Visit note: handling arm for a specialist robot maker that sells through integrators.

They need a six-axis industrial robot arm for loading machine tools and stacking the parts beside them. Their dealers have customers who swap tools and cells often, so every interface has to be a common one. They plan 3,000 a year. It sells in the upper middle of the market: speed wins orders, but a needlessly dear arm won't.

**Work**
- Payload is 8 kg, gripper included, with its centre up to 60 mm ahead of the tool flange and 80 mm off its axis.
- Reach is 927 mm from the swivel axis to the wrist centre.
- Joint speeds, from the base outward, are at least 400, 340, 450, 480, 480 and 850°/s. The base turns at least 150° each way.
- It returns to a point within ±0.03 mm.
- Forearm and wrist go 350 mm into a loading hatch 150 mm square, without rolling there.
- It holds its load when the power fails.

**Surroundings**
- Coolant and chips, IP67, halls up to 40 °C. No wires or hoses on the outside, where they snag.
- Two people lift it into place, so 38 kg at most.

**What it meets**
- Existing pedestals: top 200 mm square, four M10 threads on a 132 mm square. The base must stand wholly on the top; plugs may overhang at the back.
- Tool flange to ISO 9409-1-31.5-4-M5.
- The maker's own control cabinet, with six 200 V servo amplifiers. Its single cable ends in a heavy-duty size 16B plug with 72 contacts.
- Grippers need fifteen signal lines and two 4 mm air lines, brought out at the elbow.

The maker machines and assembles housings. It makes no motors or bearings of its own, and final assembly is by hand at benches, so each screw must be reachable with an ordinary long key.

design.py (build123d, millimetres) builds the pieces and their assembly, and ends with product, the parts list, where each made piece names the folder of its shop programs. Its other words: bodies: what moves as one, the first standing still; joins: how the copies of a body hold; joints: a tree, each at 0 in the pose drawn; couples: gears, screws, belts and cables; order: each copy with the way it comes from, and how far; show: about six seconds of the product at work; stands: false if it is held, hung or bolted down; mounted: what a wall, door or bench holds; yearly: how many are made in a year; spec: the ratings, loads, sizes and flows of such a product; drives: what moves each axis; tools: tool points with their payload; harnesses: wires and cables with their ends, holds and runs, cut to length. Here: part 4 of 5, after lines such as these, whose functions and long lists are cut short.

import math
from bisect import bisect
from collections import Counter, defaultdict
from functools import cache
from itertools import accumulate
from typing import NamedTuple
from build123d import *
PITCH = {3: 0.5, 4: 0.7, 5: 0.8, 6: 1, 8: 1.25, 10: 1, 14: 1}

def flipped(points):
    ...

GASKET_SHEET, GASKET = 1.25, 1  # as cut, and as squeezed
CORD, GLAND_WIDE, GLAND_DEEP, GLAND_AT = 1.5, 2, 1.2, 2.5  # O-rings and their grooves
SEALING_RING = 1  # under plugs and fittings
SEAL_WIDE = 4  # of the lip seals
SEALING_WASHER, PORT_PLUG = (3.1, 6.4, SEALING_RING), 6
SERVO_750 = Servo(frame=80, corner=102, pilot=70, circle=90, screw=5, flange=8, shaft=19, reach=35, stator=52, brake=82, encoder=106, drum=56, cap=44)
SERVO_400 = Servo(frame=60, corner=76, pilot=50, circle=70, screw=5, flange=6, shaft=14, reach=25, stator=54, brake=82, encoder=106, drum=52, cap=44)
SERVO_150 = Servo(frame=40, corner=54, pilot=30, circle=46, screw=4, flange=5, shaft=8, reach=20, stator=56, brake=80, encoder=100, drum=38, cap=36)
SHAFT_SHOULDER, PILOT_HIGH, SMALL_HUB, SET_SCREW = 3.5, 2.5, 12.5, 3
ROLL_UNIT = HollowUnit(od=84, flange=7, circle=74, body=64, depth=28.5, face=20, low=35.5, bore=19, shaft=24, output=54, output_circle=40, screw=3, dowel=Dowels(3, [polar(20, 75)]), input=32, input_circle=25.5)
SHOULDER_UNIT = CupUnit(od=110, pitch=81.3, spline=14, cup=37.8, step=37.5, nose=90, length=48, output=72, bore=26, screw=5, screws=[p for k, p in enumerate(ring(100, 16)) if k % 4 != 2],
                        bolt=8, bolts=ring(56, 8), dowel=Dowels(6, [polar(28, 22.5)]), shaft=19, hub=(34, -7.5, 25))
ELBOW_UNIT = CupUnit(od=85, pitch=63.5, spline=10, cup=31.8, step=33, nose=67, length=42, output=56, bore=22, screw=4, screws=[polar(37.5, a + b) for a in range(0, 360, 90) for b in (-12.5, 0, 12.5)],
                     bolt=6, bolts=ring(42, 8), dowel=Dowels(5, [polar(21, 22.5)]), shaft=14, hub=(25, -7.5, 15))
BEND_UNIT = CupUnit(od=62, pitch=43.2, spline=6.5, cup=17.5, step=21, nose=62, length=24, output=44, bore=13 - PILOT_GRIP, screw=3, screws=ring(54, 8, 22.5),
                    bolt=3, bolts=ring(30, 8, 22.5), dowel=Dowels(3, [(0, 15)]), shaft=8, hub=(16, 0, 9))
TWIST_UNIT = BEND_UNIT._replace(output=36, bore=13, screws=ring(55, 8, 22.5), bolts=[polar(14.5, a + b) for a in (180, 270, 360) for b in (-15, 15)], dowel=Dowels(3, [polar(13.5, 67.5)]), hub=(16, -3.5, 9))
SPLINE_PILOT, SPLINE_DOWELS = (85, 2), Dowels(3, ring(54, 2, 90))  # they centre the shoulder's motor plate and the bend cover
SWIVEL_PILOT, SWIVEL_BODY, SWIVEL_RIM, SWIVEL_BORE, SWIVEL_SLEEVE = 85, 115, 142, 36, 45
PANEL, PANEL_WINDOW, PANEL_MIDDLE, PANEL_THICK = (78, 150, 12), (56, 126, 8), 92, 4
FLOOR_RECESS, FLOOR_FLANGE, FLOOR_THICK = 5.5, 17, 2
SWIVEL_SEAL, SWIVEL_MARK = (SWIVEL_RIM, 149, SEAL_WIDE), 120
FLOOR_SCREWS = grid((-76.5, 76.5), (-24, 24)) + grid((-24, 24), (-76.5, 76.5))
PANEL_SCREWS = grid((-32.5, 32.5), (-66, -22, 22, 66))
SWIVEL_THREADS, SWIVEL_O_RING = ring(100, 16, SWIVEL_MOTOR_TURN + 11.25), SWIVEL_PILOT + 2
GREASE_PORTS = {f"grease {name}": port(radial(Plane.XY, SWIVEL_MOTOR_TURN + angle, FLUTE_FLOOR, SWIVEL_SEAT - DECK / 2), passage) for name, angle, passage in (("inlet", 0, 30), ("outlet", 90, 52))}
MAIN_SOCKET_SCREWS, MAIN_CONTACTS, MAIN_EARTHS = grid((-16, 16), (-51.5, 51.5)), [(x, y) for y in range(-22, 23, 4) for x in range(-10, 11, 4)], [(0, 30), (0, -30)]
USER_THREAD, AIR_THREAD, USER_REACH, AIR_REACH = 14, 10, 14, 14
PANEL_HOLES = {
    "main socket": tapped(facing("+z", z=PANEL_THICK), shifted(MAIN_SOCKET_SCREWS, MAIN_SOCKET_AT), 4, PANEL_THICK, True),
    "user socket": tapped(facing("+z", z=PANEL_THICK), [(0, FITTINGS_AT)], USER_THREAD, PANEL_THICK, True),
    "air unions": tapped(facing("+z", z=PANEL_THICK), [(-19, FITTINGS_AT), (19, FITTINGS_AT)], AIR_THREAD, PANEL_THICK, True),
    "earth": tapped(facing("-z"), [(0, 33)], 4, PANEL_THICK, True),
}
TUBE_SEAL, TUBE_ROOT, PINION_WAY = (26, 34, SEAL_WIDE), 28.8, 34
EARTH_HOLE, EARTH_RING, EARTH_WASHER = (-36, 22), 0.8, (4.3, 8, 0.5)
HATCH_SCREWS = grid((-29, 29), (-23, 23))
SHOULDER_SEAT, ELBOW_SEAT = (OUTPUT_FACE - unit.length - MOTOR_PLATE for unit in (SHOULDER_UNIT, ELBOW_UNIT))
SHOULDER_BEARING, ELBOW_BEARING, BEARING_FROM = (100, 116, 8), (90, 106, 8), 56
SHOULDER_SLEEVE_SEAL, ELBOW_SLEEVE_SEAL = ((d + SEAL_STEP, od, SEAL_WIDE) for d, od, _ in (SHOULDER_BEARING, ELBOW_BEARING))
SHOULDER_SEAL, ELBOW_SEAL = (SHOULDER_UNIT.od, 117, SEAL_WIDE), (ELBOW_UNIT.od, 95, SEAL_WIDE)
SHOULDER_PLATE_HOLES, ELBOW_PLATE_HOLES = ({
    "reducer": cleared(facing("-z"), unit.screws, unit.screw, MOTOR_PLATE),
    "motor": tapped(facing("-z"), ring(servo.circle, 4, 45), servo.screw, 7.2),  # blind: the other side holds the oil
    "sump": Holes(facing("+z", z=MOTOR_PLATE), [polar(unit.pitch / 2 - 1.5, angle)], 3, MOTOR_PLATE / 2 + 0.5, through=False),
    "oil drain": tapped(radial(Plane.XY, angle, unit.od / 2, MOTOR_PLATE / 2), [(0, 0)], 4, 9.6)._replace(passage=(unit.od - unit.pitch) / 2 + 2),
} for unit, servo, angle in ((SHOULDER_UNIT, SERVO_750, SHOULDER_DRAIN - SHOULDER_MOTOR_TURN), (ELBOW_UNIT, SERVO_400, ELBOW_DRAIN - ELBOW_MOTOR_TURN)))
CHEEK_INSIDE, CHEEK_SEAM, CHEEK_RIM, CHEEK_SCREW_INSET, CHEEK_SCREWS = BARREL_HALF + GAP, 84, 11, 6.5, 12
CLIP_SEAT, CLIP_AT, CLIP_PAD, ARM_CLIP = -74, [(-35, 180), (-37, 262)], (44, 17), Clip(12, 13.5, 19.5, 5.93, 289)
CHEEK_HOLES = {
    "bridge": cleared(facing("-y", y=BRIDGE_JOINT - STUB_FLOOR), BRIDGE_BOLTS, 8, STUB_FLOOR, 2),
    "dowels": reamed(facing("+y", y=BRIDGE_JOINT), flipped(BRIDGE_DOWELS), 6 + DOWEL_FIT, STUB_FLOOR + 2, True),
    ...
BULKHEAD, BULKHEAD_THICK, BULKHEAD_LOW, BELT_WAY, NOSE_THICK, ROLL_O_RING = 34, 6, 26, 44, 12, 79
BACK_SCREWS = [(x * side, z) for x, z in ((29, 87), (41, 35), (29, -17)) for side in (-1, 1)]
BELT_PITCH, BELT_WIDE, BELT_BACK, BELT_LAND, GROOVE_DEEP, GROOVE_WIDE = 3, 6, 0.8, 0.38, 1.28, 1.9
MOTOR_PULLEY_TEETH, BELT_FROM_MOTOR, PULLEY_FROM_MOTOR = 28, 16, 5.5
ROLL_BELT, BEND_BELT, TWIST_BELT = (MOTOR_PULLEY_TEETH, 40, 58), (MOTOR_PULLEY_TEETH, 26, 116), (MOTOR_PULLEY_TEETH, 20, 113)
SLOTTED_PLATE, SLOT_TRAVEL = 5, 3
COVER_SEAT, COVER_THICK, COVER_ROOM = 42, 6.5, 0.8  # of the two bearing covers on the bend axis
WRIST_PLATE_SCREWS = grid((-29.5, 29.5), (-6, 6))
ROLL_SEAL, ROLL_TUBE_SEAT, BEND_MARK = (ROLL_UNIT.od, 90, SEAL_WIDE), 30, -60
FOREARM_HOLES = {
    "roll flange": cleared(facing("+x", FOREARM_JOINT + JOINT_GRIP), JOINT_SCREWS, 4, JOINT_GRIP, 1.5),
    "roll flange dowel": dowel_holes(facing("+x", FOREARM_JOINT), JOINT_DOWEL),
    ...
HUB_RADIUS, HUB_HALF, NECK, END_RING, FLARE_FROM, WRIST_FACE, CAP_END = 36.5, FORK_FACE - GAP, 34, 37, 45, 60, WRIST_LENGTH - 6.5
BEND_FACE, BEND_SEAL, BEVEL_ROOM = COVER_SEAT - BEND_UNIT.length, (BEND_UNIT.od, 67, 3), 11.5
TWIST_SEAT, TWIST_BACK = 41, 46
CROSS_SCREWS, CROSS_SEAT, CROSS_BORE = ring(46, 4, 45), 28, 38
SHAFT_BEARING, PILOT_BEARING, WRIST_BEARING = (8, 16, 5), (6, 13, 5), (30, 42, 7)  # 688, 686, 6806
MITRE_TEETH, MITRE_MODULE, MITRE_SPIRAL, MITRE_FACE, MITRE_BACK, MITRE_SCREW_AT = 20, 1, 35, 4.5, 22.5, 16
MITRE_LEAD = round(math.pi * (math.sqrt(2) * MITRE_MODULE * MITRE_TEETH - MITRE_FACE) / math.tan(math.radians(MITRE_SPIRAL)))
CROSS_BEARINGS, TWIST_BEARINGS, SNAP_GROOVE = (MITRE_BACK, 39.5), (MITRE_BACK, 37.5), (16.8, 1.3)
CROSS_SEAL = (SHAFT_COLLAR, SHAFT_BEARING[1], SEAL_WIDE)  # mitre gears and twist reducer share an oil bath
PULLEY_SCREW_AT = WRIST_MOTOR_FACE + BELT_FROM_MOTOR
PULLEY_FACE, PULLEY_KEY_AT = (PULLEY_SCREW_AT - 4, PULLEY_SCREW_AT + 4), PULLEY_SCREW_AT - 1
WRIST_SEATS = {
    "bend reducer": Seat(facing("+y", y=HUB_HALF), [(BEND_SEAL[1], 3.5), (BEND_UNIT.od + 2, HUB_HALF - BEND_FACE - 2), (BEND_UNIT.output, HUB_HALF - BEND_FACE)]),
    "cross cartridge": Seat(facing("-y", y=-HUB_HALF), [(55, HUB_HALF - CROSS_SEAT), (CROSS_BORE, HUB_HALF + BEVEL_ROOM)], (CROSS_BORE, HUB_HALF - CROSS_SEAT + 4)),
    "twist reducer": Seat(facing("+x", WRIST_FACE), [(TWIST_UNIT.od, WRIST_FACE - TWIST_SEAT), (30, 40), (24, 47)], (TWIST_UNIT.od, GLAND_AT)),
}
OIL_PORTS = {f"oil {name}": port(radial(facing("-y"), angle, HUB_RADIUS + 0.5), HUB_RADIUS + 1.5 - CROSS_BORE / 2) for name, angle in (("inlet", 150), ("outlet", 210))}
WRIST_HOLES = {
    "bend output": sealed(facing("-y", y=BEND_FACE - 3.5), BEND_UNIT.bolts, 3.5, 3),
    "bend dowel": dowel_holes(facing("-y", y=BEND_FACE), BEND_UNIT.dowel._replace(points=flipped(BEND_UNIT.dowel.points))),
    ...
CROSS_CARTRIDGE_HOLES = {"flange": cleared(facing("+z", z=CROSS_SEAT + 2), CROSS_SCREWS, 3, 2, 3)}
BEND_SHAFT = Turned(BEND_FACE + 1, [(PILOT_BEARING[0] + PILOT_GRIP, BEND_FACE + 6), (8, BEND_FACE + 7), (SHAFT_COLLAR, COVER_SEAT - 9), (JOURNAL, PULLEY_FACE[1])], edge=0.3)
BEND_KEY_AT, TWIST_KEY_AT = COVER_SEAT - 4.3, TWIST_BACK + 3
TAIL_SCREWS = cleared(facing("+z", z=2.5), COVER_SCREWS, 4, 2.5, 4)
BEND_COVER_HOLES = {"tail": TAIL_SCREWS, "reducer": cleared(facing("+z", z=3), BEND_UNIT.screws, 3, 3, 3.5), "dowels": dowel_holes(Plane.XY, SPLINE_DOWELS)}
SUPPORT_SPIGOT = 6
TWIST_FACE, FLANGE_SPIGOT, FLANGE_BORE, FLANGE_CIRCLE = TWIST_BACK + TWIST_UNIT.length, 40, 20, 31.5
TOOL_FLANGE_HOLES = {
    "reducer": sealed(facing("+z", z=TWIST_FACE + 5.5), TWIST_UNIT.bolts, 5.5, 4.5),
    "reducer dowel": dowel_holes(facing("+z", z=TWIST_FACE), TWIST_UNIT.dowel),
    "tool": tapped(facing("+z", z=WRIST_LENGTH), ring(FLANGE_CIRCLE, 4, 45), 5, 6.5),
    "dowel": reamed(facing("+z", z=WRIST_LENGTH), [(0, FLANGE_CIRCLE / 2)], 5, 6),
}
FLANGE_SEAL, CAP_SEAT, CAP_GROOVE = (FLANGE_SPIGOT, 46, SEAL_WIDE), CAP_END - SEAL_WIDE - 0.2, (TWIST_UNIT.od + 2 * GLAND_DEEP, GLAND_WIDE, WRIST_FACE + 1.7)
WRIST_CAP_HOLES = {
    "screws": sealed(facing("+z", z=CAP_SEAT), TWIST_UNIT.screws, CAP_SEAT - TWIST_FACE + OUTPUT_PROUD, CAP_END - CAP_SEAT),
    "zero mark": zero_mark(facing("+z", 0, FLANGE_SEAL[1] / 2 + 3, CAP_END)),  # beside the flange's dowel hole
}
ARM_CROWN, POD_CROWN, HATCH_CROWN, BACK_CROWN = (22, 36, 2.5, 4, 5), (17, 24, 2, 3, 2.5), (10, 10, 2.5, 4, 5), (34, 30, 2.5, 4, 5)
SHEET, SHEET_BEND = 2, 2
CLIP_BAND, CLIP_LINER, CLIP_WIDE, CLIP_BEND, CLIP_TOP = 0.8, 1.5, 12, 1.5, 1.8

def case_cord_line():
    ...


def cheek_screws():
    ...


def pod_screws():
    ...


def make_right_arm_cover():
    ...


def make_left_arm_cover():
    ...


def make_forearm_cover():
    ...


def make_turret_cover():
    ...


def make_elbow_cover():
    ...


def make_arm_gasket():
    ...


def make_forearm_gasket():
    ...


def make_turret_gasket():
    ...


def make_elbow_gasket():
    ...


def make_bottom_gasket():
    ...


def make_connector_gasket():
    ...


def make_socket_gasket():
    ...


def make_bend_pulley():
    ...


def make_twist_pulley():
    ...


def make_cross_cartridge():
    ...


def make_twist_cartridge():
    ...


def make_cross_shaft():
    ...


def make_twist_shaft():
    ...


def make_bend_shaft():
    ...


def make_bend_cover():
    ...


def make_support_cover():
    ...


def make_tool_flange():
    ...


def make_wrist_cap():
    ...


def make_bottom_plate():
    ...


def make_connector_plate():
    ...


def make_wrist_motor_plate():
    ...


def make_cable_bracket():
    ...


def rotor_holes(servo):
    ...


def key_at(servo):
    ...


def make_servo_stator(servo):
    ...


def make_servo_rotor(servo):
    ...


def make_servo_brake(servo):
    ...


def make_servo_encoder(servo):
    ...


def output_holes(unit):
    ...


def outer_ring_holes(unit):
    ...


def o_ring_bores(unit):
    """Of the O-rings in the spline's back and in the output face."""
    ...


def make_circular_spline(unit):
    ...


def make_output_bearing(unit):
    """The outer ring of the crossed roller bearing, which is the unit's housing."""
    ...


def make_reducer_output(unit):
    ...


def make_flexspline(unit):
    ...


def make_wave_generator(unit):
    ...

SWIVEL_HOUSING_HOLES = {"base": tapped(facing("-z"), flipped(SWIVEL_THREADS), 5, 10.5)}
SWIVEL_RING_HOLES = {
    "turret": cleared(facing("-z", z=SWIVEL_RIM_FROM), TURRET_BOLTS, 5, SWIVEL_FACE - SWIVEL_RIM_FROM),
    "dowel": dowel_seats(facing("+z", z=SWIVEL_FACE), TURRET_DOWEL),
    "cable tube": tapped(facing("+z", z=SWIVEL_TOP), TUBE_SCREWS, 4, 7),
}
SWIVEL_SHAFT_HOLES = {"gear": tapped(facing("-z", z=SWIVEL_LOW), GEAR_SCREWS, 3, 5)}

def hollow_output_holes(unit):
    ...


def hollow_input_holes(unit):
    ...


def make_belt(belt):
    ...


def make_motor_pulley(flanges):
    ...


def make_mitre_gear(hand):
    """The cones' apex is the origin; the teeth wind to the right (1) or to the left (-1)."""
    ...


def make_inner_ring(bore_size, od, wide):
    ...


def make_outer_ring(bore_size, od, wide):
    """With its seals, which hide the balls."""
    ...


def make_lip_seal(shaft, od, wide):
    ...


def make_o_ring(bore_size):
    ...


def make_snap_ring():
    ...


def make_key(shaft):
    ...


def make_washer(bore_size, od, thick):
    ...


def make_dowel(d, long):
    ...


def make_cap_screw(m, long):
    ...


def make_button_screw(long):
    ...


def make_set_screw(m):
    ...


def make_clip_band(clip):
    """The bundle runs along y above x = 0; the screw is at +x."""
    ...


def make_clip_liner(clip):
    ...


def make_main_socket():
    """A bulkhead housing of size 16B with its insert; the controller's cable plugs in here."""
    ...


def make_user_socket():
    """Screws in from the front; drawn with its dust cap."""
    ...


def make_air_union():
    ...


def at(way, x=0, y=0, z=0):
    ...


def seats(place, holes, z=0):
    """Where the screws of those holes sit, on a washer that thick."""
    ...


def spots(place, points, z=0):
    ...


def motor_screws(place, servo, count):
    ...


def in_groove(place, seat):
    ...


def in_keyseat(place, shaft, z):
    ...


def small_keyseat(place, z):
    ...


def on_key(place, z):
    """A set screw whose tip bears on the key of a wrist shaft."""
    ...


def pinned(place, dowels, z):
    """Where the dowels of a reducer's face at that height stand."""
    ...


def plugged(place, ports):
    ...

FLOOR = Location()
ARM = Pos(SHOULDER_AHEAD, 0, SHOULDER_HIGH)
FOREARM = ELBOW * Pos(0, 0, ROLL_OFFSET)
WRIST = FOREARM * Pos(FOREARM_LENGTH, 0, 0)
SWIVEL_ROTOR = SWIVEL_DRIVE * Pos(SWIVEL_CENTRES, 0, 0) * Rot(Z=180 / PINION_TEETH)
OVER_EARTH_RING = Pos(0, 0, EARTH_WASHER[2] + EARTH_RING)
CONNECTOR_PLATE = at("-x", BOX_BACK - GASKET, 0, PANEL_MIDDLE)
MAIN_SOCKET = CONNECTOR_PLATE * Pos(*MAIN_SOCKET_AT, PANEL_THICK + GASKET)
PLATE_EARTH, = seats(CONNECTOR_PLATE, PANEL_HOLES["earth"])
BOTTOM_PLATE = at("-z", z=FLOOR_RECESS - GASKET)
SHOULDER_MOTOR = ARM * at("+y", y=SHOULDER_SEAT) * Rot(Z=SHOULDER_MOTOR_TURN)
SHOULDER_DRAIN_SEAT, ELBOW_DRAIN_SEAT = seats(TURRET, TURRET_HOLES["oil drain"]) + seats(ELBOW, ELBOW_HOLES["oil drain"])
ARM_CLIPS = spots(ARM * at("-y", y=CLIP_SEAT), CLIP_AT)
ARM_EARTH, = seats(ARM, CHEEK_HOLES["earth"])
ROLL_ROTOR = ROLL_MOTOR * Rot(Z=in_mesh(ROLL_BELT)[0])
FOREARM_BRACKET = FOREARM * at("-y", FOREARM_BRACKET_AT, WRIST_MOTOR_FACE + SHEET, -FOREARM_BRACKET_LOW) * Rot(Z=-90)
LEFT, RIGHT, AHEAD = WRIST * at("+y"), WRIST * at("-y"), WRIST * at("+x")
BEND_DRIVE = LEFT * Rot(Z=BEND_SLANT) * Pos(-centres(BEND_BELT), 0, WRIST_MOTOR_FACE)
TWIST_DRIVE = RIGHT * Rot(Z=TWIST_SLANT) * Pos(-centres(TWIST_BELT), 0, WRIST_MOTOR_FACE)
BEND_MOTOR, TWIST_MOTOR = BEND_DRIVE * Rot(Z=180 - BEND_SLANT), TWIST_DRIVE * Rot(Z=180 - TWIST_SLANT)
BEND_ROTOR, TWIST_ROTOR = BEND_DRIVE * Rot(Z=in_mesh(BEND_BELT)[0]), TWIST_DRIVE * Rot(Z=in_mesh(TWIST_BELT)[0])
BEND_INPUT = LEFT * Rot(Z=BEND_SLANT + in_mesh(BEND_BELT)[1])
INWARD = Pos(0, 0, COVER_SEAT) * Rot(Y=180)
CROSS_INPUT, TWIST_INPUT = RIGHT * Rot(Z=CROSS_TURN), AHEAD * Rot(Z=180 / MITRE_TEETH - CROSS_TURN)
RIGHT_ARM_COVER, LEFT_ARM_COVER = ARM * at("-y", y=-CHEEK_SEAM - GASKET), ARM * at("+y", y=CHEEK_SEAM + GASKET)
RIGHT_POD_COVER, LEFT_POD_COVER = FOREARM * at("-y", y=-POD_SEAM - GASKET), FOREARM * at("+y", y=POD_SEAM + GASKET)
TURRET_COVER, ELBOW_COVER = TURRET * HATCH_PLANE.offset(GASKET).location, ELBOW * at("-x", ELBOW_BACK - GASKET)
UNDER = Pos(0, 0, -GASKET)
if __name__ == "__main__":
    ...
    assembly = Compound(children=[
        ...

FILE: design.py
        in_groove(WRIST, WRIST_SEATS["cross cartridge"]) * make_o_ring(CROSS_BORE),  # O-ring 38
        in_groove(WRIST, WRIST_SEATS["twist reducer"]) * make_o_ring(TWIST_UNIT.od),  # O-ring 62
        *[place * make_set_screw(PORT_PLUG) for place in plugged(WRIST, OIL_PORTS)],  # Port plug
        WRIST * at("-y", y=HUB_HALF - 0.5) * make_lip_seal(*BEND_SEAL),  # Bend seal
        LEFT * INWARD * make_circular_spline(BEND_UNIT),  # Bend circular spline
        LEFT * INWARD * make_output_bearing(BEND_UNIT),  # Bend output bearing
        LEFT * INWARD * make_flexspline(BEND_UNIT),  # Bend flexspline
        LEFT * INWARD * make_reducer_output(BEND_UNIT),  # Bend reducer output
        BEND_INPUT * INWARD * Rot(Z=180) * make_wave_generator(BEND_UNIT),  # Bend wave generator
        *[place * make_dowel(3, 8) for place in pinned(LEFT * INWARD, BEND_UNIT.dowel, BEND_UNIT.length) + pinned(LEFT, SPLINE_DOWELS, COVER_SEAT)],  # Dowel 3x8
        BEND_INPUT * make_bend_shaft(),  # Bend shaft
        small_keyseat(BEND_INPUT, BEND_KEY_AT) * make_key(BEND_UNIT.shaft),  # Key 2x8
        LEFT * Pos(0, 0, BEND_SHAFT.start) * make_outer_ring(*PILOT_BEARING),  # Bearing 686 outer ring
        LEFT * Pos(0, 0, BEND_SHAFT.start) * make_inner_ring(*PILOT_BEARING),  # Bearing 686 inner ring
        LEFT * Pos(0, 0, COVER_SEAT) * make_bend_cover(),  # Bend cover
        LEFT * Pos(0, 0, COVER_SEAT) * make_outer_ring(*SHAFT_BEARING),  # Bearing 688 outer ring
        LEFT * Pos(0, 0, COVER_SEAT) * make_inner_ring(*SHAFT_BEARING),  # Bearing 688 inner ring
        *[place * make_cap_screw(3, 16) for place in seats(LEFT * Pos(0, 0, COVER_SEAT), BEND_COVER_HOLES["reducer"])],  # Screw M3x16
        *[place * make_cap_screw(4, 8) for place in seats(LEFT * Pos(0, 0, COVER_SEAT), TAIL_SCREWS)],  # Screw M4x8
        *[place * make_washer(*SEALING_WASHER) for place in seats(WRIST, WRIST_HOLES["bend output"])],  # Sealing washer M3
        *[place * make_cap_screw(3, 10) for place in seats(WRIST, WRIST_HOLES["bend output"], SEALING_RING)],  # Screw M3x10
        RIGHT * make_cross_cartridge(),  # Cross cartridge
        CROSS_INPUT * make_cross_shaft(),  # Cross shaft
        WRIST * at("+y", y=0.3 - CROSS_BEARINGS[1]) * make_lip_seal(*CROSS_SEAL),  # Cross shaft seal
        RIGHT * Pos(0, 0, CROSS_BEARINGS[0]) * make_outer_ring(*SHAFT_BEARING),  # Bearing 688 outer ring
        RIGHT * Pos(0, 0, CROSS_BEARINGS[0]) * make_inner_ring(*SHAFT_BEARING),  # Bearing 688 inner ring
        RIGHT * Pos(0, 0, CROSS_BEARINGS[1]) * make_outer_ring(*SHAFT_BEARING),  # Bearing 688 outer ring
        RIGHT * Pos(0, 0, CROSS_BEARINGS[1]) * make_inner_ring(*SHAFT_BEARING),  # Bearing 688 inner ring
        RIGHT * Pos(0, 0, CROSS_BEARINGS[1] + SHAFT_BEARING[2]) * make_snap_ring(),  # Snap ring
        small_keyseat(CROSS_INPUT, MITRE_SCREW_AT) * make_key(SHAFT_BEARING[0]),  # Key 2x8
        CROSS_INPUT * make_mitre_gear(-1),  # Left-hand mitre gear
        on_key(CROSS_INPUT, MITRE_SCREW_AT) * make_set_screw(SET_SCREW),  # Set screw
        *[place * make_cap_screw(3, 8) for place in seats(RIGHT, CROSS_CARTRIDGE_HOLES["flange"])],  # Screw M3x8
        RIGHT * Pos(0, 0, COVER_SEAT) * make_support_cover(),  # Support cover
        RIGHT * Pos(0, 0, COVER_SEAT - SUPPORT_SPIGOT + SEAL_WIDE) * make_outer_ring(*WRIST_BEARING),  # Wrist bearing outer ring
        RIGHT * Pos(0, 0, COVER_SEAT - SUPPORT_SPIGOT + SEAL_WIDE) * make_inner_ring(*WRIST_BEARING),  # Wrist bearing inner ring
        RIGHT * Pos(0, 0, COVER_SEAT - SUPPORT_SPIGOT + 0.5) * make_lip_seal(*WRIST_BEARING[:2], SEAL_WIDE - 1),  # Support seal
        *[place * make_cap_screw(4, 8) for place in seats(RIGHT * Pos(0, 0, COVER_SEAT), TAIL_SCREWS)],  # Screw M4x8
        AHEAD * make_twist_cartridge(),  # Twist cartridge
        TWIST_INPUT * make_twist_shaft(),  # Twist shaft
        AHEAD * Pos(0, 0, TWIST_BEARINGS[0]) * make_outer_ring(*SHAFT_BEARING),  # Bearing 688 outer ring
        AHEAD * Pos(0, 0, TWIST_BEARINGS[0]) * make_inner_ring(*SHAFT_BEARING),  # Bearing 688 inner ring
        AHEAD * Pos(0, 0, TWIST_BEARINGS[1]) * make_outer_ring(*SHAFT_BEARING),  # Bearing 688 outer ring
        AHEAD * Pos(0, 0, TWIST_BEARINGS[1]) * make_inner_ring(*SHAFT_BEARING),  # Bearing 688 inner ring
        AHEAD * Pos(0, 0, TWIST_BEARINGS[1] + SHAFT_BEARING[2]) * make_snap_ring(),  # Snap ring
        small_keyseat(TWIST_INPUT, MITRE_SCREW_AT) * make_key(SHAFT_BEARING[0]),  # Key 2x8
        TWIST_INPUT * make_mitre_gear(1),  # Right-hand mitre gear
        on_key(TWIST_INPUT, MITRE_SCREW_AT) * make_set_screw(SET_SCREW),  # Set screw
        small_keyseat(TWIST_INPUT, TWIST_KEY_AT) * make_key(TWIST_UNIT.shaft),  # Key 2x8
        AHEAD * Pos(0, 0, TWIST_BACK) * make_circular_spline(TWIST_UNIT),  # Twist circular spline
        AHEAD * Pos(0, 0, TWIST_BACK) * make_output_bearing(TWIST_UNIT),  # Twist output bearing
        AHEAD * Pos(0, 0, TWIST_BACK) * make_flexspline(TWIST_UNIT),  # Twist flexspline
        AHEAD * Pos(0, 0, TWIST_BACK) * make_reducer_output(TWIST_UNIT),  # Twist reducer output
        TWIST_INPUT * Pos(0, 0, TWIST_BACK) * make_wave_generator(TWIST_UNIT),  # Twist wave generator
        *[place * make_dowel(3, 8) for place in pinned(AHEAD, TWIST_UNIT.dowel, TWIST_FACE)],  # Dowel 3x8
        TWIST_INPUT * Pos(0, 0, TWIST_BACK + TWIST_UNIT.hub[2]) * make_washer(3.2, 12, 1),  # End washer M3
        TWIST_INPUT * Pos(0, 0, TWIST_BACK + TWIST_UNIT.hub[2] + 1) * make_cap_screw(3, 6),  # Screw M3x6
        AHEAD * make_tool_flange(),  # Tool flange
        *[place * make_washer(*SEALING_WASHER) for place in seats(AHEAD, TOOL_FLANGE_HOLES["reducer"])],  # Sealing washer M3
        *[place * make_cap_screw(3, 12) for place in seats(AHEAD, TOOL_FLANGE_HOLES["reducer"], SEALING_RING)],  # Screw M3x12
        AHEAD * make_wrist_cap(),  # Wrist cap
        AHEAD * Pos(0, 0, CAP_GROOVE[2] + GLAND_WIDE / 2) * make_o_ring(TWIST_UNIT.od),  # O-ring 62
        WRIST * at("-x", CAP_SEAT + SEAL_WIDE) * make_lip_seal(*FLANGE_SEAL),  # Flange seal
        *[place * make_washer(*SEALING_WASHER) for place in seats(AHEAD, WRIST_CAP_HOLES["screws"])],  # Sealing washer M3
        *[place * make_cap_screw(3, 35) for place in seats(AHEAD, WRIST_CAP_HOLES["screws"], SEALING_RING)],  # Screw M3x35
        FOREARM_BRACKET * make_cable_bracket(),  # Cable bracket
        *[place * make_cap_screw(4, 8) for place in seats(FOREARM * Pos(0, SHEET, 0), FOREARM_HOLES["bracket"])],  # Screw M4x8
        small_keyseat(BEND_INPUT, PULLEY_KEY_AT) * make_key(SHAFT_BEARING[0]),  # Key 2x8
        BEND_INPUT * make_bend_pulley(),  # Bend pulley
        on_key(BEND_INPUT, PULLEY_SCREW_AT) * make_set_screw(SET_SCREW),  # Set screw
        BEND_MOTOR * make_wrist_motor_plate(),  # Wrist motor plate
        BEND_MOTOR * make_servo_stator(SERVO_150),  # Servo 150 stator
        BEND_MOTOR * make_servo_brake(SERVO_150),  # Servo 150 brake
        BEND_MOTOR * make_servo_encoder(SERVO_150),  # Servo 150 encoder
        BEND_ROTOR * make_servo_rotor(SERVO_150),  # Servo 150 rotor
        *[place * make_cap_screw(4, 10) for place in motor_screws(BEND_MOTOR, SERVO_150, 2)],  # Screw M4x10
        small_keyseat(BEND_ROTOR, key_at(SERVO_150)) * make_key(SERVO_150.shaft),  # Key 2x8
        BEND_ROTOR * make_motor_pulley(2),  # Motor pulley
        on_key(BEND_ROTOR, PULLEY_FROM_MOTOR + 3) * make_set_screw(SET_SCREW),  # Set screw
        BEND_DRIVE * Pos(0, 0, BELT_FROM_MOTOR) * make_belt(BEND_BELT),  # Bend belt
        *[place * make_washer(4.3, 9, 0.8) for place in spots(FOREARM * FOREARM_HOLES["left motor plate"].plane.location, WRIST_PLATE_SCREWS, SLOTTED_PLATE)],  # Washer M4
        *[place * make_cap_screw(4, 12) for place in spots(FOREARM * FOREARM_HOLES["left motor plate"].plane.location, WRIST_PLATE_SCREWS, SLOTTED_PLATE + 0.8)],  # Screw M4x12
        small_keyseat(CROSS_INPUT, PULLEY_KEY_AT) * make_key(SHAFT_BEARING[0]),  # Key 2x8
        CROSS_INPUT * make_twist_pulley(),  # Twist pulley
        on_key(CROSS_INPUT, PULLEY_SCREW_AT) * make_set_screw(SET_SCREW),  # Set screw
        TWIST_MOTOR * make_wrist_motor_plate(),  # Wrist motor plate
        TWIST_MOTOR * make_servo_stator(SERVO_150),  # Servo 150 stator
        TWIST_MOTOR * make_servo_brake(SERVO_150),  # Servo 150 brake
        TWIST_MOTOR * make_servo_encoder(SERVO_150),  # Servo 150 encoder
        TWIST_ROTOR * make_servo_rotor(SERVO_150),  # Servo 150 rotor
        *[place * make_cap_screw(4, 10) for place in motor_screws(TWIST_MOTOR, SERVO_150, 2)],  # Screw M4x10
        small_keyseat(TWIST_ROTOR, key_at(SERVO_150)) * make_key(SERVO_150.shaft),  # Key 2x8
        TWIST_ROTOR * make_motor_pulley(2),  # Motor pulley
        on_key(TWIST_ROTOR, PULLEY_FROM_MOTOR + 3) * make_set_screw(SET_SCREW),  # Set screw
        TWIST_DRIVE * Pos(0, 0, BELT_FROM_MOTOR) * make_belt(TWIST_BELT),  # Twist belt
        *[place * make_washer(4.3, 9, 0.8) for place in spots(FOREARM * FOREARM_HOLES["right motor plate"].plane.location, WRIST_PLATE_SCREWS, SLOTTED_PLATE)],  # Washer M4
        *[place * make_cap_screw(4, 12) for place in spots(FOREARM * FOREARM_HOLES["right motor plate"].plane.location, WRIST_PLATE_SCREWS, SLOTTED_PLATE + 0.8)],  # Screw M4x12
        ARM_EARTH * make_washer(*EARTH_WASHER),  # Serrated washer
        ARM_EARTH * OVER_EARTH_RING * make_cap_screw(4, 8),  # Screw M4x8
        ARM_CLIPS[0] * make_clip_band(ARM_CLIP),  # Cable clip band
        ARM_CLIPS[0] * make_clip_liner(ARM_CLIP),  # Cable clip liner
        ARM_CLIPS[1] * make_clip_band(ARM_CLIP),  # Cable clip band
        ARM_CLIPS[1] * make_clip_liner(ARM_CLIP),  # Cable clip liner
        *[place * make_cap_screw(5, 10) for place in seats(ARM * Pos(0, -CLIP_TOP, 0), CHEEK_HOLES["clips"])],  # Screw M5x10
        CONNECTOR_PLATE * UNDER * make_connector_gasket(),  # Connector gasket
        CONNECTOR_PLATE * make_connector_plate(),  # Connector plate
        MAIN_SOCKET * UNDER * make_socket_gasket(),  # Socket gasket
        MAIN_SOCKET * make_main_socket(),  # Main socket
        *[place * make_washer(4.2, 7.9, SEALING_RING) for place in spots(MAIN_SOCKET, MAIN_SOCKET_SCREWS, 4)],  # Sealing ring 4
        *[place * make_cap_screw(4, 10) for place in spots(MAIN_SOCKET, MAIN_SOCKET_SCREWS, 4 + SEALING_RING)],  # Screw M4x10
        *[place * make_washer(14.2, 17.9, SEALING_RING) for place in seats(CONNECTOR_PLATE, PANEL_HOLES["user socket"])],  # Sealing ring 14
        *[place * make_user_socket() for place in seats(CONNECTOR_PLATE, PANEL_HOLES["user socket"], SEALING_RING)],  # User socket
        *[place * make_washer(10.2, 13.9, SEALING_RING) for place in seats(CONNECTOR_PLATE, PANEL_HOLES["air unions"])],  # Sealing ring 10
        *[place * make_air_union() for place in seats(CONNECTOR_PLATE, PANEL_HOLES["air unions"], SEALING_RING)],  # Air union
        PLATE_EARTH * make_washer(*EARTH_WASHER),  # Serrated washer
        PLATE_EARTH * OVER_EARTH_RING * make_cap_screw(4, 5),  # Screw M4x5
        *[place * make_cap_screw(4, 12) for place in spots(CONNECTOR_PLATE, PANEL_SCREWS, PANEL_THICK)],  # Screw M4x12
        LEFT_POD_COVER * UNDER * make_forearm_gasket(),  # Forearm gasket
        LEFT_POD_COVER * make_forearm_cover(),  # Forearm cover
        *[place * make_cap_screw(3, 8) for place in spots(LEFT_POD_COVER, pod_screws(), POD_CROWN[4])],  # Screw M3x8
        RIGHT_POD_COVER * UNDER * make_forearm_gasket(),  # Forearm gasket
        RIGHT_POD_COVER * make_forearm_cover(),  # Forearm cover
        *[place * make_cap_screw(3, 8) for place in spots(RIGHT_POD_COVER, pod_screws(), POD_CROWN[4])],  # Screw M3x8
        ELBOW_COVER * UNDER * make_elbow_gasket(),  # Elbow gasket
        ELBOW_COVER * make_elbow_cover(),  # Elbow cover
        *[place * make_cap_screw(4, 12) for place in spots(ELBOW_COVER, BACK_SCREWS, BACK_CROWN[4])],  # Screw M4x12
        ARM * at("-y", y=CHEEK_SEAM + GASKET) * make_arm_gasket(),  # Arm gasket
        LEFT_ARM_COVER * make_left_arm_cover(),  # Left arm cover
        *[place * make_cap_screw(4, 12) for place in spots(LEFT_ARM_COVER, flipped(cheek_screws()), ARM_CROWN[4])],  # Screw M4x12
        RIGHT_ARM_COVER * UNDER * make_arm_gasket(),  # Arm gasket
        RIGHT_ARM_COVER * make_right_arm_cover(),  # Right arm cover
        *[place * make_cap_screw(4, 12) for place in spots(RIGHT_ARM_COVER, cheek_screws(), ARM_CROWN[4])],  # Screw M4x12
        TURRET_COVER * UNDER * make_turret_gasket(),  # Turret gasket
        TURRET_COVER * make_turret_cover(),  # Turret cover
        *[place * make_cap_screw(4, 12) for place in spots(TURRET_COVER, HATCH_SCREWS, HATCH_CROWN[4])],  # Screw M4x12
        BOTTOM_PLATE * UNDER * make_bottom_gasket(),  # Bottom gasket
        BOTTOM_PLATE * make_bottom_plate(),  # Bottom plate
        *[place * make_button_screw(10) for place in spots(BOTTOM_PLATE, FLOOR_SCREWS, FLOOR_THICK)],  # Button screw
    ])


# ---------------------------------------------------------------- The product

ABOVE, BELOW, FROM_LEFT, FROM_RIGHT, IN_FRONT, BEHIND = [0, 0, 1], [0, 0, -1], [0, 1, 0], [0, -1, 0], [1, 0, 0], [-1, 0, 0]
BLUE = "#0a55aa paint"
numbers, bodies = Counter(), defaultdict(list)


def point(place, x=0, y=0, z=0):
    return [round(v, 3) for v in (place * Pos(x, y, z)).position]


def toward(place, x=0, y=0, z=0):
    return [round(v, 5) for v in (place * Pos(x, y, z)).position - place.position]


def next_copy(on, name):
    numbers[name] += 1
    bodies[on].append(f"{name}-{numbers[name]}")
    return bodies[on][-1]


def put(on, name, count, way, travel, **more):
    """A step of the order: the next copies of a piece, which belong to that body."""
    return {"put": [next_copy(on, name) for _ in range(count)], **(more or {"from": way, "travel": travel})}


def unit(way, travel, *parts):
    return {"put": [next_copy(*part) for part in parts], "from": way, "travel": travel}


def servo_motor(watts, on, rotor, way):
    return unit(way, 40, *[(on, f"Servo {watts} {part}") for part in ("stator", "brake", "encoder")], (rotor, f"Servo {watts} rotor"))


def cup_reducer(name, on, output, rotor, way):
    return unit(way, 40, (on, f"{name} circular spline"), (on, f"{name} output bearing"), (output, f"{name} flexspline"), (output, f"{name} reducer output"), (rotor, f"{name} wave generator"))


def keyed(on, name, place, way):
    """A hub with its key, and the set screw that bears on it."""
    return [put(on, "Key 2x8", 1, toward(place, x=1), 2), put(on, name, 1, way, 25), put(on, "Set screw", 1, toward(place, x=1), 10)]


def bearing(name, outer, inner, way):
    return unit(way, 30, (outer, f"{name} outer ring"), (inner, f"{name} inner ring"))


def group(name, way, travel, steps, **more):
    return [{"group": name, "steps": steps}, {"put": ["@" + name], **(more or {"from": way, "travel": travel})}]


order = [
    put("base", "Base", 1, ABOVE, 40),
    *[put("base", "Port plug", 1, toward(place, z=1), 15) for place in plugged(FLOOR, GREASE_PORTS)],
    put("base", "Stop pin", 1, ABOVE, 40),
    put("base", "Stop pad", 1, ABOVE, 55),
    put("base", "Swivel seal", 1, ABOVE, 40),
    *group("turret", ABOVE, 110, [
        put("turret", "Turret", 1, ABOVE, 40),
        *group("swivel reducer", BELOW, 40, [
            unit(ABOVE, 40, ("base", "Swivel reducer housing"), ("turret", "Swivel reducer output"), ("swivel input", "Swivel reducer input")),
            put("swivel input", "Swivel gear", 1, BELOW, 20),
            put("swivel input", "Screw M3x14", 6, BELOW, 19),
            put("turret", "Dowel 5x12", 1, ABOVE, 15),
            put("turret", "Swivel tube", 1, ABOVE, 100),
            put("turret", "Screw M4x8", 3, ABOVE, 13),
        ]),
        put("turret", "Screw M5x25", 12, BELOW, 30),
        put("base", "O-ring 87", 1, BELOW, 40),
    ]),
    put("base", "Screw M5x20", 14, BELOW, 180),
    put("base", "Dowel 4x16", 1, BELOW, 20),
    *group("swivel drive", BELOW, 170, [
        put("base", "Swivel motor plate", 1, ABOVE, 40),
        put("base", "Tube seal", 1, ABOVE, 15),
        put("base", "Gear case O-ring", 1, ABOVE, 15),
        put("base", "Serrated washer", 1, BELOW, 10),
        put("base", "Screw M4x8", 1, BELOW, 13),
        put("base", "Base bracket", 1, BELOW, 40),
        put("base", "Screw M4x8", 2, BELOW, 13),
        *group("board holder", BELOW, 30, [
            put("base", "Board holder", 1, BELOW, 40),
            put("base", "Clinch nut", 1, IN_FRONT, 10),
            put("base", "Standoff", 4, IN_FRONT, 15),
        ]),
        put("base", "Screw M4x8", 2, BELOW, 13),
        servo_motor(400, "base", "swivel rotor", BELOW),
        put("base", "Screw M5x12", 4, BELOW, 17),
        put("swivel rotor", "Key 5x16", 1, toward(in_keyseat(SWIVEL_ROTOR, SERVO_400.shaft, key_at(SERVO_400)), z=1), 5),
        put("swivel rotor", "Swivel pinion", 1, ABOVE, 40),
        put("swivel rotor", "End washer M4", 1, ABOVE, 10),
        put("swivel rotor", "Screw M4x10", 1, ABOVE, 15),
    ], path=[[0, 0, -30], [-5, -5, 0], [0, 0, -140]]),  # it passes the floor's opening off centre
    put("base", "Screw M4x20", 7, BELOW, 150),
    put("base", "Encoder board", 1, BEHIND, 70),
    put("base", "Screw M3x5", 4, BEHIND, 10),
    *group("battery", BEHIND, 70, [
        unit(BEHIND, 20, ("base", "Battery clip band"), ("base", "Battery clip liner")),
        put("base", "Battery", 1, FROM_RIGHT, 40),
    ]),
    put("base", "Screw M5x6", 1, BEHIND, 11),
    put("turret", "O-ring 110", 1, FROM_LEFT, 15),
    *group("shoulder drive", FROM_LEFT, 160, [
        put("turret", "Shoulder motor plate", 1, FROM_LEFT, 40),
        servo_motor(750, "turret", "shoulder rotor", FROM_RIGHT),
        put("turret", "Screw M5x14", 4, FROM_RIGHT, 19),
        put("shoulder rotor", "Key 6x20", 1, toward(in_keyseat(SHOULDER_MOTOR, SERVO_750.shaft, key_at(SERVO_750)), z=1), 5),
        put("turret", "O-ring 87", 1, FROM_LEFT, 30),
        cup_reducer("Shoulder", "turret", "lower arm", "shoulder rotor", FROM_LEFT),
        put("shoulder rotor", "End washer M4 wide", 1, FROM_LEFT, 40),
        put("shoulder rotor", "Screw M4x10", 1, FROM_LEFT, 45),
    ]),
    put("turret", "Screw M5x60", 12, FROM_LEFT, 65),
    put("turret", "Sealing ring 4", 1, toward(SHOULDER_DRAIN_SEAT, z=1), 10),
    put("turret", "Screw M4x16", 1, toward(SHOULDER_DRAIN_SEAT, z=1), 21),
    put("lower arm", "Dowel 6x12", 1, FROM_LEFT, 15),
    put("lower arm", "Shoulder output O-ring", 1, FROM_LEFT, 10),
    put("turret", "Tail bracket", 1, FROM_RIGHT, 40),
    put("turret", "Screw M3x8", 2, FROM_RIGHT, 13),
    *group("lower arm", FROM_LEFT, 130, [
        put("lower arm", "Lower arm", 1, ABOVE, 40),
        put("lower arm", "Shoulder reducer seal", 1, FROM_RIGHT, 15),
        put("lower arm", "Elbow reducer seal", 1, FROM_RIGHT, 15),
    ]),
    put("lower arm", "Shoulder clamp ring", 1, FROM_LEFT, 15),
    put("lower arm", "Screw M8x20", 8, FROM_LEFT, 25),
    *group("elbow", FROM_RIGHT, 60, [
        put("elbow housing", "Elbow housing", 1, ABOVE, 40),
        put("elbow housing", "O-ring 85", 1, FROM_LEFT, 15),
        put("elbow housing", "O-ring 79", 1, IN_FRONT, 15),
        *group("roll reducer", IN_FRONT, 60, [
            unit(IN_FRONT, 40, ("elbow housing", "Roll reducer housing"), ("forearm", "Roll reducer output"), ("roll input", "Roll reducer input")),
            put("roll input", "Roll pulley", 1, BEHIND, 20),
            put("roll input", "Screw M3x10", 6, BEHIND, 15),
            put("forearm", "Dowel 3x8", 1, IN_FRONT, 10),
        ]),
        put("elbow housing", "Screw M3x12", 12, IN_FRONT, 17),
        put("elbow housing", "Roll belt", 1, BEHIND, 10, in_place="threaded"),  # between the halves of the bulkhead, onto the pulley's free end
        put("elbow housing", "Roll bracket", 1, BEHIND, 100),
        put("elbow housing", "Screw M4x8", 2, BEHIND, 13),
        *group("roll motor", BEHIND, 120, [
            put("elbow housing", "Roll motor plate", 1, IN_FRONT, 40),
            servo_motor(150, "elbow housing", "roll rotor", BEHIND),
            put("elbow housing", "Screw M4x10", 2, BEHIND, 15),
            *keyed("roll rotor", "Roll motor pulley", ROLL_ROTOR, IN_FRONT),
        ]),
        put("elbow housing", "Washer M4", 2, BEHIND, 20),
        put("elbow housing", "Screw M4x12", 2, BEHIND, 17),
        put("elbow housing", "Sealing ring 14", 1, ABOVE, 15),
        put("elbow housing", "User socket", 1, ABOVE, 40),
        put("elbow housing", "Sealing ring 10", 2, ABOVE, 15),
        put("elbow housing", "Air union", 2, ABOVE, 40),
        *group("elbow drive", FROM_LEFT, 160, [
            put("elbow housing", "Elbow motor plate", 1, FROM_LEFT, 40),
            servo_motor(400, "elbow housing", "elbow rotor", FROM_RIGHT),
            put("elbow housing", "Screw M5x12", 4, FROM_RIGHT, 17),
            put("elbow rotor", "Key 5x16", 1, ABOVE, 5),
            put("elbow housing", "Elbow spline O-ring", 1, FROM_LEFT, 30),
            cup_reducer("Elbow", "elbow housing", "lower arm", "elbow rotor", FROM_LEFT),
            put("elbow rotor", "End washer M4", 1, FROM_LEFT, 40),
            put("elbow rotor", "Screw M4x10", 1, FROM_LEFT, 45),
        ]),
        put("elbow housing", "Screw M4x55", 12, FROM_LEFT, 60),
        put("elbow housing", "Sealing ring 4", 1, toward(ELBOW_DRAIN_SEAT, z=1), 15),
        put("elbow housing", "Screw M4x16", 1, toward(ELBOW_DRAIN_SEAT, z=1), 25),
        put("lower arm", "Dowel 5x12", 1, FROM_LEFT, 15),
        put("lower arm", "Elbow output O-ring", 1, FROM_LEFT, 10),
        put("elbow housing", "Tail bracket", 1, FROM_RIGHT, 40),
        put("elbow housing", "Screw M3x8", 2, FROM_RIGHT, 13),
    ]),
    put("lower arm", "Elbow clamp ring", 1, FROM_LEFT, 15),
    put("lower arm", "Screw M6x20", 8, FROM_LEFT, 25),
    put("lower arm", "Sealing ring 10", 2, FROM_LEFT, 15),
    put("lower arm", "Filler plug", 2, FROM_LEFT, 15),
    put("lower arm", "Dowel 6x16", 2, FROM_RIGHT, 20),
    *group("cable cheek", FROM_RIGHT, 70, [
        put("lower arm", "Cable cheek", 1, ABOVE, 40),
        bearing("Shoulder bearing", "lower arm", "turret", FROM_LEFT),
        bearing("Elbow bearing", "lower arm", "elbow housing", FROM_LEFT),
        put("lower arm", "Shoulder bearing seal", 1, FROM_LEFT, 15),
        put("lower arm", "Elbow bearing seal", 1, FROM_LEFT, 15),
        put("turret", "Shoulder sleeve", 1, FROM_LEFT, 20),
        put("elbow housing", "Elbow sleeve", 1, FROM_LEFT, 20),
    ]),
    put("lower arm", "Screw M8x20", 4, FROM_RIGHT, 60),
    put("forearm", "Roll tube", 1, IN_FRONT, 80),
    *group("roll flange", IN_FRONT, 40, [
        put("forearm", "Roll flange", 1, ABOVE, 40),
        put("forearm", "Roll seal", 1, BEHIND, 15),
        put("forearm", "Dowel 3x8", 1, IN_FRONT, 10),
    ]),
    put("forearm", "Screw M3x12", 12, IN_FRONT, 17),
    *group("forearm", IN_FRONT, 40, [
        put("forearm", "Forearm", 1, ABOVE, 40),
        put("forearm", "O-ring 62", 1, FROM_LEFT, 15),
        put("forearm", "O-ring 62", 1, FROM_RIGHT, 15),
        put("forearm", "O-ring 85", 1, BEHIND, 15),
    ]),
    put("forearm", "Screw M4x16", 6, IN_FRONT, 390),  # along the outside of the casting
    *group("wrist body", IN_FRONT, 90, [
        put("wrist", "Wrist body", 1, ABOVE, 40),
        put("wrist", "O-ring 38", 1, FROM_RIGHT, 15),
        put("wrist", "O-ring 62", 1, IN_FRONT, 15),
        *[put("wrist", "Port plug", 1, toward(place, z=1), 15) for place in plugged(WRIST, OIL_PORTS)],
        put("wrist", "Bend seal", 1, FROM_LEFT, 15),
    ]),
    *group("bend reducer", FROM_LEFT, 50, [
        cup_reducer("Bend", "forearm", "wrist", "bend input", FROM_LEFT),
        put("wrist", "Dowel 3x8", 1, FROM_RIGHT, 10),
        put("forearm", "Dowel 3x8", 2, FROM_LEFT, 10),
        *group("bend shaft", FROM_RIGHT, 50, [
            put("bend input", "Bend shaft", 1, FROM_LEFT, 40),
            put("bend input", "Key 2x8", 1, toward(BEND_INPUT, x=1), 5),
        ]),
        bearing("Bearing 686", "wrist", "bend input", FROM_RIGHT),
        *group("bend cover", FROM_LEFT, 30, [
            put("forearm", "Bend cover", 1, FROM_LEFT, 40),
            bearing("Bearing 688", "forearm", "bend input", FROM_RIGHT),
        ]),
        put("forearm", "Screw M3x16", 8, FROM_LEFT, 21),
    ]),
    put("forearm", "Screw M4x8", 4, FROM_LEFT, 13),
    put("wrist", "Sealing washer M3", 8, FROM_RIGHT, 80),
    put("wrist", "Screw M3x10", 8, FROM_RIGHT, 80),
    *group("cross cartridge", FROM_RIGHT, 60, [
        put("wrist", "Cross cartridge", 1, FROM_RIGHT, 40),
        *group("cross shaft", FROM_RIGHT, 50, [
            put("cross shaft", "Cross shaft", 1, FROM_RIGHT, 40),
            put("wrist", "Cross shaft seal", 1, FROM_LEFT, 40),
            bearing("Bearing 688", "wrist", "cross shaft", FROM_LEFT),
            bearing("Bearing 688", "wrist", "cross shaft", FROM_RIGHT),
        ]),
        put("wrist", "Snap ring", 1, FROM_RIGHT, 20),
        *keyed("cross shaft", "Left-hand mitre gear", CROSS_INPUT, FROM_LEFT),
    ]),
    put("wrist", "Screw M3x8", 4, FROM_RIGHT, 35),
    *group("support cover", FROM_RIGHT, 40, [
        put("forearm", "Support cover", 1, FROM_RIGHT, 40),
        bearing("Wrist bearing", "forearm", "wrist", FROM_LEFT),
        put("forearm", "Support seal", 1, FROM_LEFT, 15),
    ]),
    put("forearm", "Screw M4x8", 4, FROM_RIGHT, 13),
    *group("twist reducer", IN_FRONT, 70, [
        put("wrist", "Twist cartridge", 1, IN_FRONT, 40),
        *group("twist shaft", IN_FRONT, 50, [
            put("twist input", "Twist shaft", 1, IN_FRONT, 40),
            bearing("Bearing 688", "wrist", "twist input", BEHIND),
            bearing("Bearing 688", "wrist", "twist input", IN_FRONT),
        ]),
        put("wrist", "Snap ring", 1, IN_FRONT, 20),
        *keyed("twist input", "Right-hand mitre gear", TWIST_INPUT, BEHIND),
        put("twist input", "Key 2x8", 1, toward(TWIST_INPUT, x=1), 2),
        cup_reducer("Twist", "wrist", "flange", "twist input", IN_FRONT),
        put("flange", "Dowel 3x8", 1, IN_FRONT, 10),
        put("twist input", "End washer M3", 1, IN_FRONT, 40),
        put("twist input", "Screw M3x6", 1, IN_FRONT, 35),
    ], path=[[4, 0, 0], [66, 0, 0]], lead=MITRE_LEAD, at=point(AHEAD)),  # the spiral teeth are turned into mesh
    put("flange", "Tool flange", 1, IN_FRONT, 20),
    put("flange", "Sealing washer M3", 6, IN_FRONT, 10),
    put("flange", "Screw M3x12", 6, IN_FRONT, 17),
    *group("wrist cap", IN_FRONT, 30, [
        put("wrist", "Wrist cap", 1, IN_FRONT, 40),
        put("wrist", "O-ring 62", 1, BEHIND, 15),
        put("wrist", "Flange seal", 1, IN_FRONT, 15),
    ]),
    put("wrist", "Sealing washer M3", 8, IN_FRONT, 10),
    put("wrist", "Screw M3x35", 8, IN_FRONT, 40),
    put("forearm", "Cable bracket", 1, FROM_LEFT, 60),
    put("forearm", "Screw M4x8", 2, FROM_LEFT, 13),
    *keyed("bend input", "Bend pulley", BEND_INPUT, FROM_LEFT),

    *group("bend motor", FROM_LEFT, 110, [
        put("forearm", "Wrist motor plate", 1, FROM_LEFT, 40),
        servo_motor(150, "forearm", "bend rotor", FROM_RIGHT),
        put("forearm", "Screw M4x10", 2, FROM_RIGHT, 15),
        *keyed("bend rotor", "Motor pulley", BEND_ROTOR, FROM_LEFT),
    ]),
    put("forearm", "Bend belt", 1, FROM_LEFT, 10, in_place="wound"),  # endless, and slipped over its pulleys
    put("forearm", "Washer M4", 4, FROM_LEFT, 20),
    put("forearm", "Screw M4x12", 4, FROM_LEFT, 17),
    *keyed("cross shaft", "Twist pulley", CROSS_INPUT, FROM_RIGHT),
    *group("twist motor", FROM_RIGHT, 110, [
        put("forearm", "Wrist motor plate", 1, FROM_RIGHT, 40),
        servo_motor(150, "forearm", "twist rotor", FROM_LEFT),
        put("forearm", "Screw M4x10", 2, FROM_LEFT, 15),
        *keyed("twist rotor", "Motor pulley", TWIST_ROTOR, FROM_RIGHT),
    ]),
    put("forearm", "Twist belt", 1, FROM_RIGHT, 10, in_place="wound"),  # endless, and slipped over its pulleys
    put("forearm", "Washer M4", 4, FROM_RIGHT, 20),
    put("forearm", "Screw M4x12", 4, FROM_RIGHT, 17),
    put("lower arm", "Serrated washer", 1, FROM_RIGHT, 13),
    put("lower arm", "Screw M4x8", 1, FROM_RIGHT, 13),
    unit(FROM_RIGHT, 20, ("lower arm", "Cable clip band"), ("lower arm", "Cable clip liner")),
    unit(FROM_RIGHT, 20, ("lower arm", "Cable clip band"), ("lower arm", "Cable clip liner")),
    put("lower arm", "Screw M5x10", 2, FROM_RIGHT, 15),
    put("base", "Connector gasket", 1, BEHIND, 40),
    *group("connector plate", BEHIND, 40, [
        put("base", "Connector plate", 1, BEHIND, 40),
        put("base", "Socket gasket", 1, BEHIND, 40),
        put("base", "Main socket", 1, BEHIND, 40),
        put("base", "Sealing ring 4", 4, BEHIND, 20),
        put("base", "Screw M4x10", 4, BEHIND, 15),
        put("base", "Sealing ring 14", 1, BEHIND, 15),
        put("base", "User socket", 1, BEHIND, 40),
        put("base", "Sealing ring 10", 2, BEHIND, 15),
        put("base", "Air union", 2, BEHIND, 40),
        put("base", "Serrated washer", 1, IN_FRONT, 15),
        put("base", "Screw M4x5", 1, IN_FRONT, 15),
    ]),
    put("base", "Screw M4x12", 8, BEHIND, 17),
    put("forearm", "Forearm gasket", 1, FROM_LEFT, 40),
    put("forearm", "Forearm cover", 1, FROM_LEFT, 40),
    put("forearm", "Screw M3x8", 9, FROM_LEFT, 13),
    put("forearm", "Forearm gasket", 1, FROM_RIGHT, 40),
    put("forearm", "Forearm cover", 1, FROM_RIGHT, 40),
    put("forearm", "Screw M3x8", 9, FROM_RIGHT, 13),
    put("elbow housing", "Elbow gasket", 1, BEHIND, 40),
    put("elbow housing", "Elbow cover", 1, BEHIND, 40),
    put("elbow housing", "Screw M4x12", 6, BEHIND, 17),
    put("lower arm", "Arm gasket", 1, FROM_LEFT, 40),
    put("lower arm", "Left arm cover", 1, FROM_LEFT, 40),
    put("lower arm", "Screw M4x12", 12, FROM_LEFT, 17),
    put("lower arm", "Arm gasket", 1, FROM_RIGHT, 40),
    put("lower arm", "Right arm cover", 1, FROM_RIGHT, 40),
    put("lower arm", "Screw M4x12", 12, FROM_RIGHT, 17),
    put("turret", "Turret gasket", 1, toward(TURRET_COVER, z=1), 40),
    put("turret", "Turret cover", 1, toward(TURRET_COVER, z=1), 40),
    put("turret", "Screw M4x12", 4, toward(spots(TURRET_COVER, HATCH_SCREWS, HATCH_CROWN[4])[0], z=1), 17),
    put("base", "Bottom gasket", 1, BELOW, 40),
    put("base", "Bottom plate", 1, BELOW, 40),
    put("base", "Button screw", 8, BELOW, 15),
]


def threads(*tables):
    return [{"male": False, "d": holes.d, "pitch": PITCH[holes.d], "from": point(place), "to": point(place, z=-holes.depth)}
            for table in tables for holes in table.values() if holes.kind == "tapped" for place in seats(FLOOR, holes)]


def stud(m, long):
    return [{"male": True, "d": m, "pitch": PITCH[m], "from": [0, 0, 0], "to": [0, 0, -long]}]


def made(material, finish, *names):
    return {name: {"folder": name.lower().replace(" ", "_"), "material": material, "finish": finish} for name in names}


def bought(name, material, finish, grams, thread_list=(), **more):
    return {"bought": name, "material": material, "finish": finish, "grams": grams, **({"threads": thread_list} if thread_list else {}), **more}


def servo_parts(watts, servo, torque, grams):
    name = f"AC servo motor 200 V {watts} W, frame {servo.frame}, short robot type, {torque} N m, 7000 rpm, with oil seal, pilot O-ring, 24 V brake and absolute encoder"
    return {f"Servo {watts} stator": bought(name, "steel", "black paint", grams[0]),
            f"Servo {watts} rotor": bought(name, "steel", "bright steel", grams[1], servo is not SERVO_150 and threads(rotor_holes(servo))),
            f"Servo {watts} brake": bought(name, "steel", "grey steel", grams[2]),
            f"Servo {watts} encoder": bought(name, "aluminium", "black paint", grams[3])}


def cup_parts(axis, size, rating, grams):
    name = f"strain wave reducer, high-torque cup unit with crossed roller bearing, size {rating}"
    return {f"{axis} circular spline": bought(name, "cast iron", "grey steel", grams[0]),
            f"{axis} flexspline": bought(name, "alloy steel", "bright steel", grams[1]),
            f"{axis} wave generator": bought(name, "bearing steel", "bright steel", grams[2]),
            f"{axis} output bearing": bought(name, "bearing steel", "blackened steel", grams[3], threads(outer_ring_holes(size))),
            f"{axis} reducer output": bought(name, "bearing steel", "bright steel", grams[4], threads(output_holes(size)))}


def hollow_parts(axis, rating, bore_size, grams, holes):
    name = f"strain wave reducer, high-torque hollow unit with output spigot, size {rating}, bore {bore_size}"
    return {f"{axis} reducer housing": bought(name, "alloy steel", "grey steel", grams[0], threads(holes[0])),
            f"{axis} reducer output": bought(name, "bearing steel", "bright steel", grams[1], threads(holes[1])),
            f"{axis} reducer input": bought(name, "alloy steel", "bright steel", grams[2], threads(holes[2]))}


def thin_bearing(piece, size, grams):
    return {f"{piece} {which} ring": bought("thin section bearing {} x {} x {}, sealed, C3".format(*size), "bearing steel", "ground steel", grams / 2) for which in ("outer", "inner")}


def p_clip(piece, clip, *grams):
    name = f"P-clip {clip.d} mm, band 12 wide, rubber-lined steel, M5"
    return {f"{piece} band": bought(name, "zinc steel", "zinc steel", grams[0]), f"{piece} liner": bought(name, "rubber", "black rubber", grams[1], flexible=True)}


SCREWS = {3: (5, 6, 8, 10, 12, 14, 16, 35), 4: (5, 8, 10, 12, 16, 20, 55), 5: (6, 10, 12, 14, 20, 25, 60), 6: (20,), 8: (20,)}

# Each lip seal with its size and the piece that it is pressed into
LIP_SEALS = {
    "Swivel seal": (SWIVEL_SEAL, "Base"), "Tube seal": (TUBE_SEAL, "Swivel motor plate"), "Shoulder reducer seal": (SHOULDER_SEAL, "Lower arm"), "Elbow reducer seal": (ELBOW_SEAL, "Lower arm"),
    "Shoulder bearing seal": (SHOULDER_SLEEVE_SEAL, "Cable cheek"), "Elbow bearing seal": (ELBOW_SLEEVE_SEAL, "Cable cheek"), "Roll seal": (ROLL_SEAL, "Roll flange"), "Bend seal": (BEND_SEAL, "Wrist body"),
    "Support seal": ((*WRIST_BEARING[:2], SEAL_WIDE - 1), "Support cover"), "Cross shaft seal": (CROSS_SEAL, "Cross cartridge"), "Flange seal": (FLANGE_SEAL, "Wrist cap"),
}

pieces = {
    **made("aluminium A356", BLUE, "Base", "Turret", "Lower arm", "Cable cheek", "Elbow housing", "Forearm", "Wrist body"),  # heat-treated to T6 and impregnated before milling
    **made("aluminium A380", BLUE, "Left arm cover", "Right arm cover", "Forearm cover", "Turret cover", "Elbow cover"),
    **made("aluminium 6061-T6", BLUE, "Wrist cap", "Roll flange"),
    **made("aluminium 6061-T6", "aluminium", "Swivel motor plate", "Shoulder motor plate", "Elbow motor plate", "Bend cover", "Support cover", "Roll pulley", "Bend pulley", "Twist pulley"),
    **made("case-hardening steel 16MnCr5", "grey steel", "Swivel pinion", "Swivel gear"),
    **made("steel C45", "bright steel", "Cross cartridge", "Twist cartridge", "Cross shaft", "Twist shaft", "Bend shaft"),
    **made("steel C45", "grey steel", "Tool flange"),
    **made("steel C45", "zinc steel", "Shoulder clamp ring", "Elbow clamp ring"),
    **made("alloy steel 42CrMo4", "zinc steel", "Stop pin"),
    **made("stainless steel 420", "ground steel", "Shoulder sleeve", "Elbow sleeve"),
    **made("acetal (POM)", "white plastic", "Swivel tube", "Roll tube"),
    **made("aluminium 5052-H32", "aluminium", "Roll motor plate", "Wrist motor plate"),  # they lead the small motors' heat into the castings
    **made("steel DC01", BLUE, "Connector plate"),
    **made("steel DC01", "zinc steel", "Bottom plate", "Base bracket", "Cable bracket", "Roll bracket", "Tail bracket", "Board holder"),
    **made("rubber NBR", "black rubber", "Arm gasket", "Forearm gasket", "Turret gasket", "Elbow gasket", "Bottom gasket", "Connector gasket", "Socket gasket"),
    **made("FR4", "green plastic", "Encoder board"),
    **servo_parts(750, SERVO_750, 2.39, (1450, 600, 520, 120)),
    **servo_parts(400, SERVO_400, 1.27, (850, 330, 400, 120)),
    **servo_parts(150, SERVO_150, 0.48, (390, 140, 170, 70)),
    **hollow_parts("Swivel", "32, 50 to 1, 99 N m, 580 N m of tilt", SWIVEL_BORE, (1650, 1150, 340), (SWIVEL_HOUSING_HOLES, SWIVEL_RING_HOLES, SWIVEL_SHAFT_HOLES)),
    **cup_parts("Shoulder", SHOULDER_UNIT, "32, 100 to 1, 178 N m, in oil", (445, 178, 267, 830, 250)),
    **cup_parts("Elbow", ELBOW_UNIT, "25, 80 to 1, 82 N m, in oil", (210, 84, 126, 450, 150)),
    **hollow_parts("Roll", "17, 50 to 1, 21 N m", ROLL_UNIT.bore, (680, 200, 120), ({}, hollow_output_holes(ROLL_UNIT), hollow_input_holes(ROLL_UNIT))),
    **cup_parts("Bend", BEND_UNIT, "17 short, 80 to 1, 19 N m", (75, 25, 45, 155, 65)),
    **cup_parts("Twist", TWIST_UNIT, "17 short, 50 to 1, 14 N m, in oil", (75, 25, 45, 170, 45)),
    **thin_bearing("Shoulder bearing", SHOULDER_BEARING, 116),
    **thin_bearing("Elbow bearing", ELBOW_BEARING, 106),
    **thin_bearing("Wrist bearing", WRIST_BEARING, 26),
    **{f"Bearing {size} {which} ring": {"bought": f"BEARING {size}"} for size in (686, 688) for which in ("outer", "inner")},
    **{name: bought("rotary shaft seal {} x {} x {}, slim section with dust lip, made to order, nbr".format(*size), "rubber NBR", "black rubber", round(size[1] / 10)) for name, (size, _) in LIP_SEALS.items()},  # lips drawn as fitted
    "Gear case O-ring": bought(f"O-ring {round(case_cord_line().length / math.pi - CORD)} x {CORD}, nbr, laid to the gear case's outline", "rubber NBR", "black rubber", 0.6),
    **{f"{name} O-ring": {"bought": f"ORING {size}x{CORD}"} for name, size in zip(("Shoulder output", "Elbow spline", "Elbow output"), (o_ring_bores(SHOULDER_UNIT)[1], *o_ring_bores(ELBOW_UNIT)))},
    **{f"O-ring {size}": {"bought": f"ORING {size}x{CORD}"} for size in (SHOULDER_UNIT.od, SWIVEL_O_RING, ELBOW_UNIT.od, ROLL_O_RING, BEND_UNIT.od, CROSS_BORE)},
    "Sealing washer M3": bought("bonded sealing washer {} x {} x {}, steel with nbr lip".format(*SEALING_WASHER), "steel", "zinc steel", 0.15),
    "Serrated washer": bought("serrated lock washer DIN6798 A {} x {} x {}".format(*EARTH_WASHER), "spring steel", "zinc steel", 0.1),  # drawn flat
    **{f"Sealing ring {m}": bought(f"sealing ring DIN7603 A {m} x {m + 4} x {SEALING_RING}, aluminium", "aluminium", "aluminium", round(m / 45, 1)) for m in (4, AIR_THREAD, USER_THREAD)},
    **{f"{axis} belt": bought(f"timing belt round-tooth 3 mm, 6 wide, endless, {BELT_PITCH * belt[2]} long, {belt[2]} teeth", "rubber", "black rubber", round(belt[2] / 25), flexible=True)
       for axis, belt in (("Roll", ROLL_BELT), ("Bend", BEND_BELT), ("Twist", TWIST_BELT))},
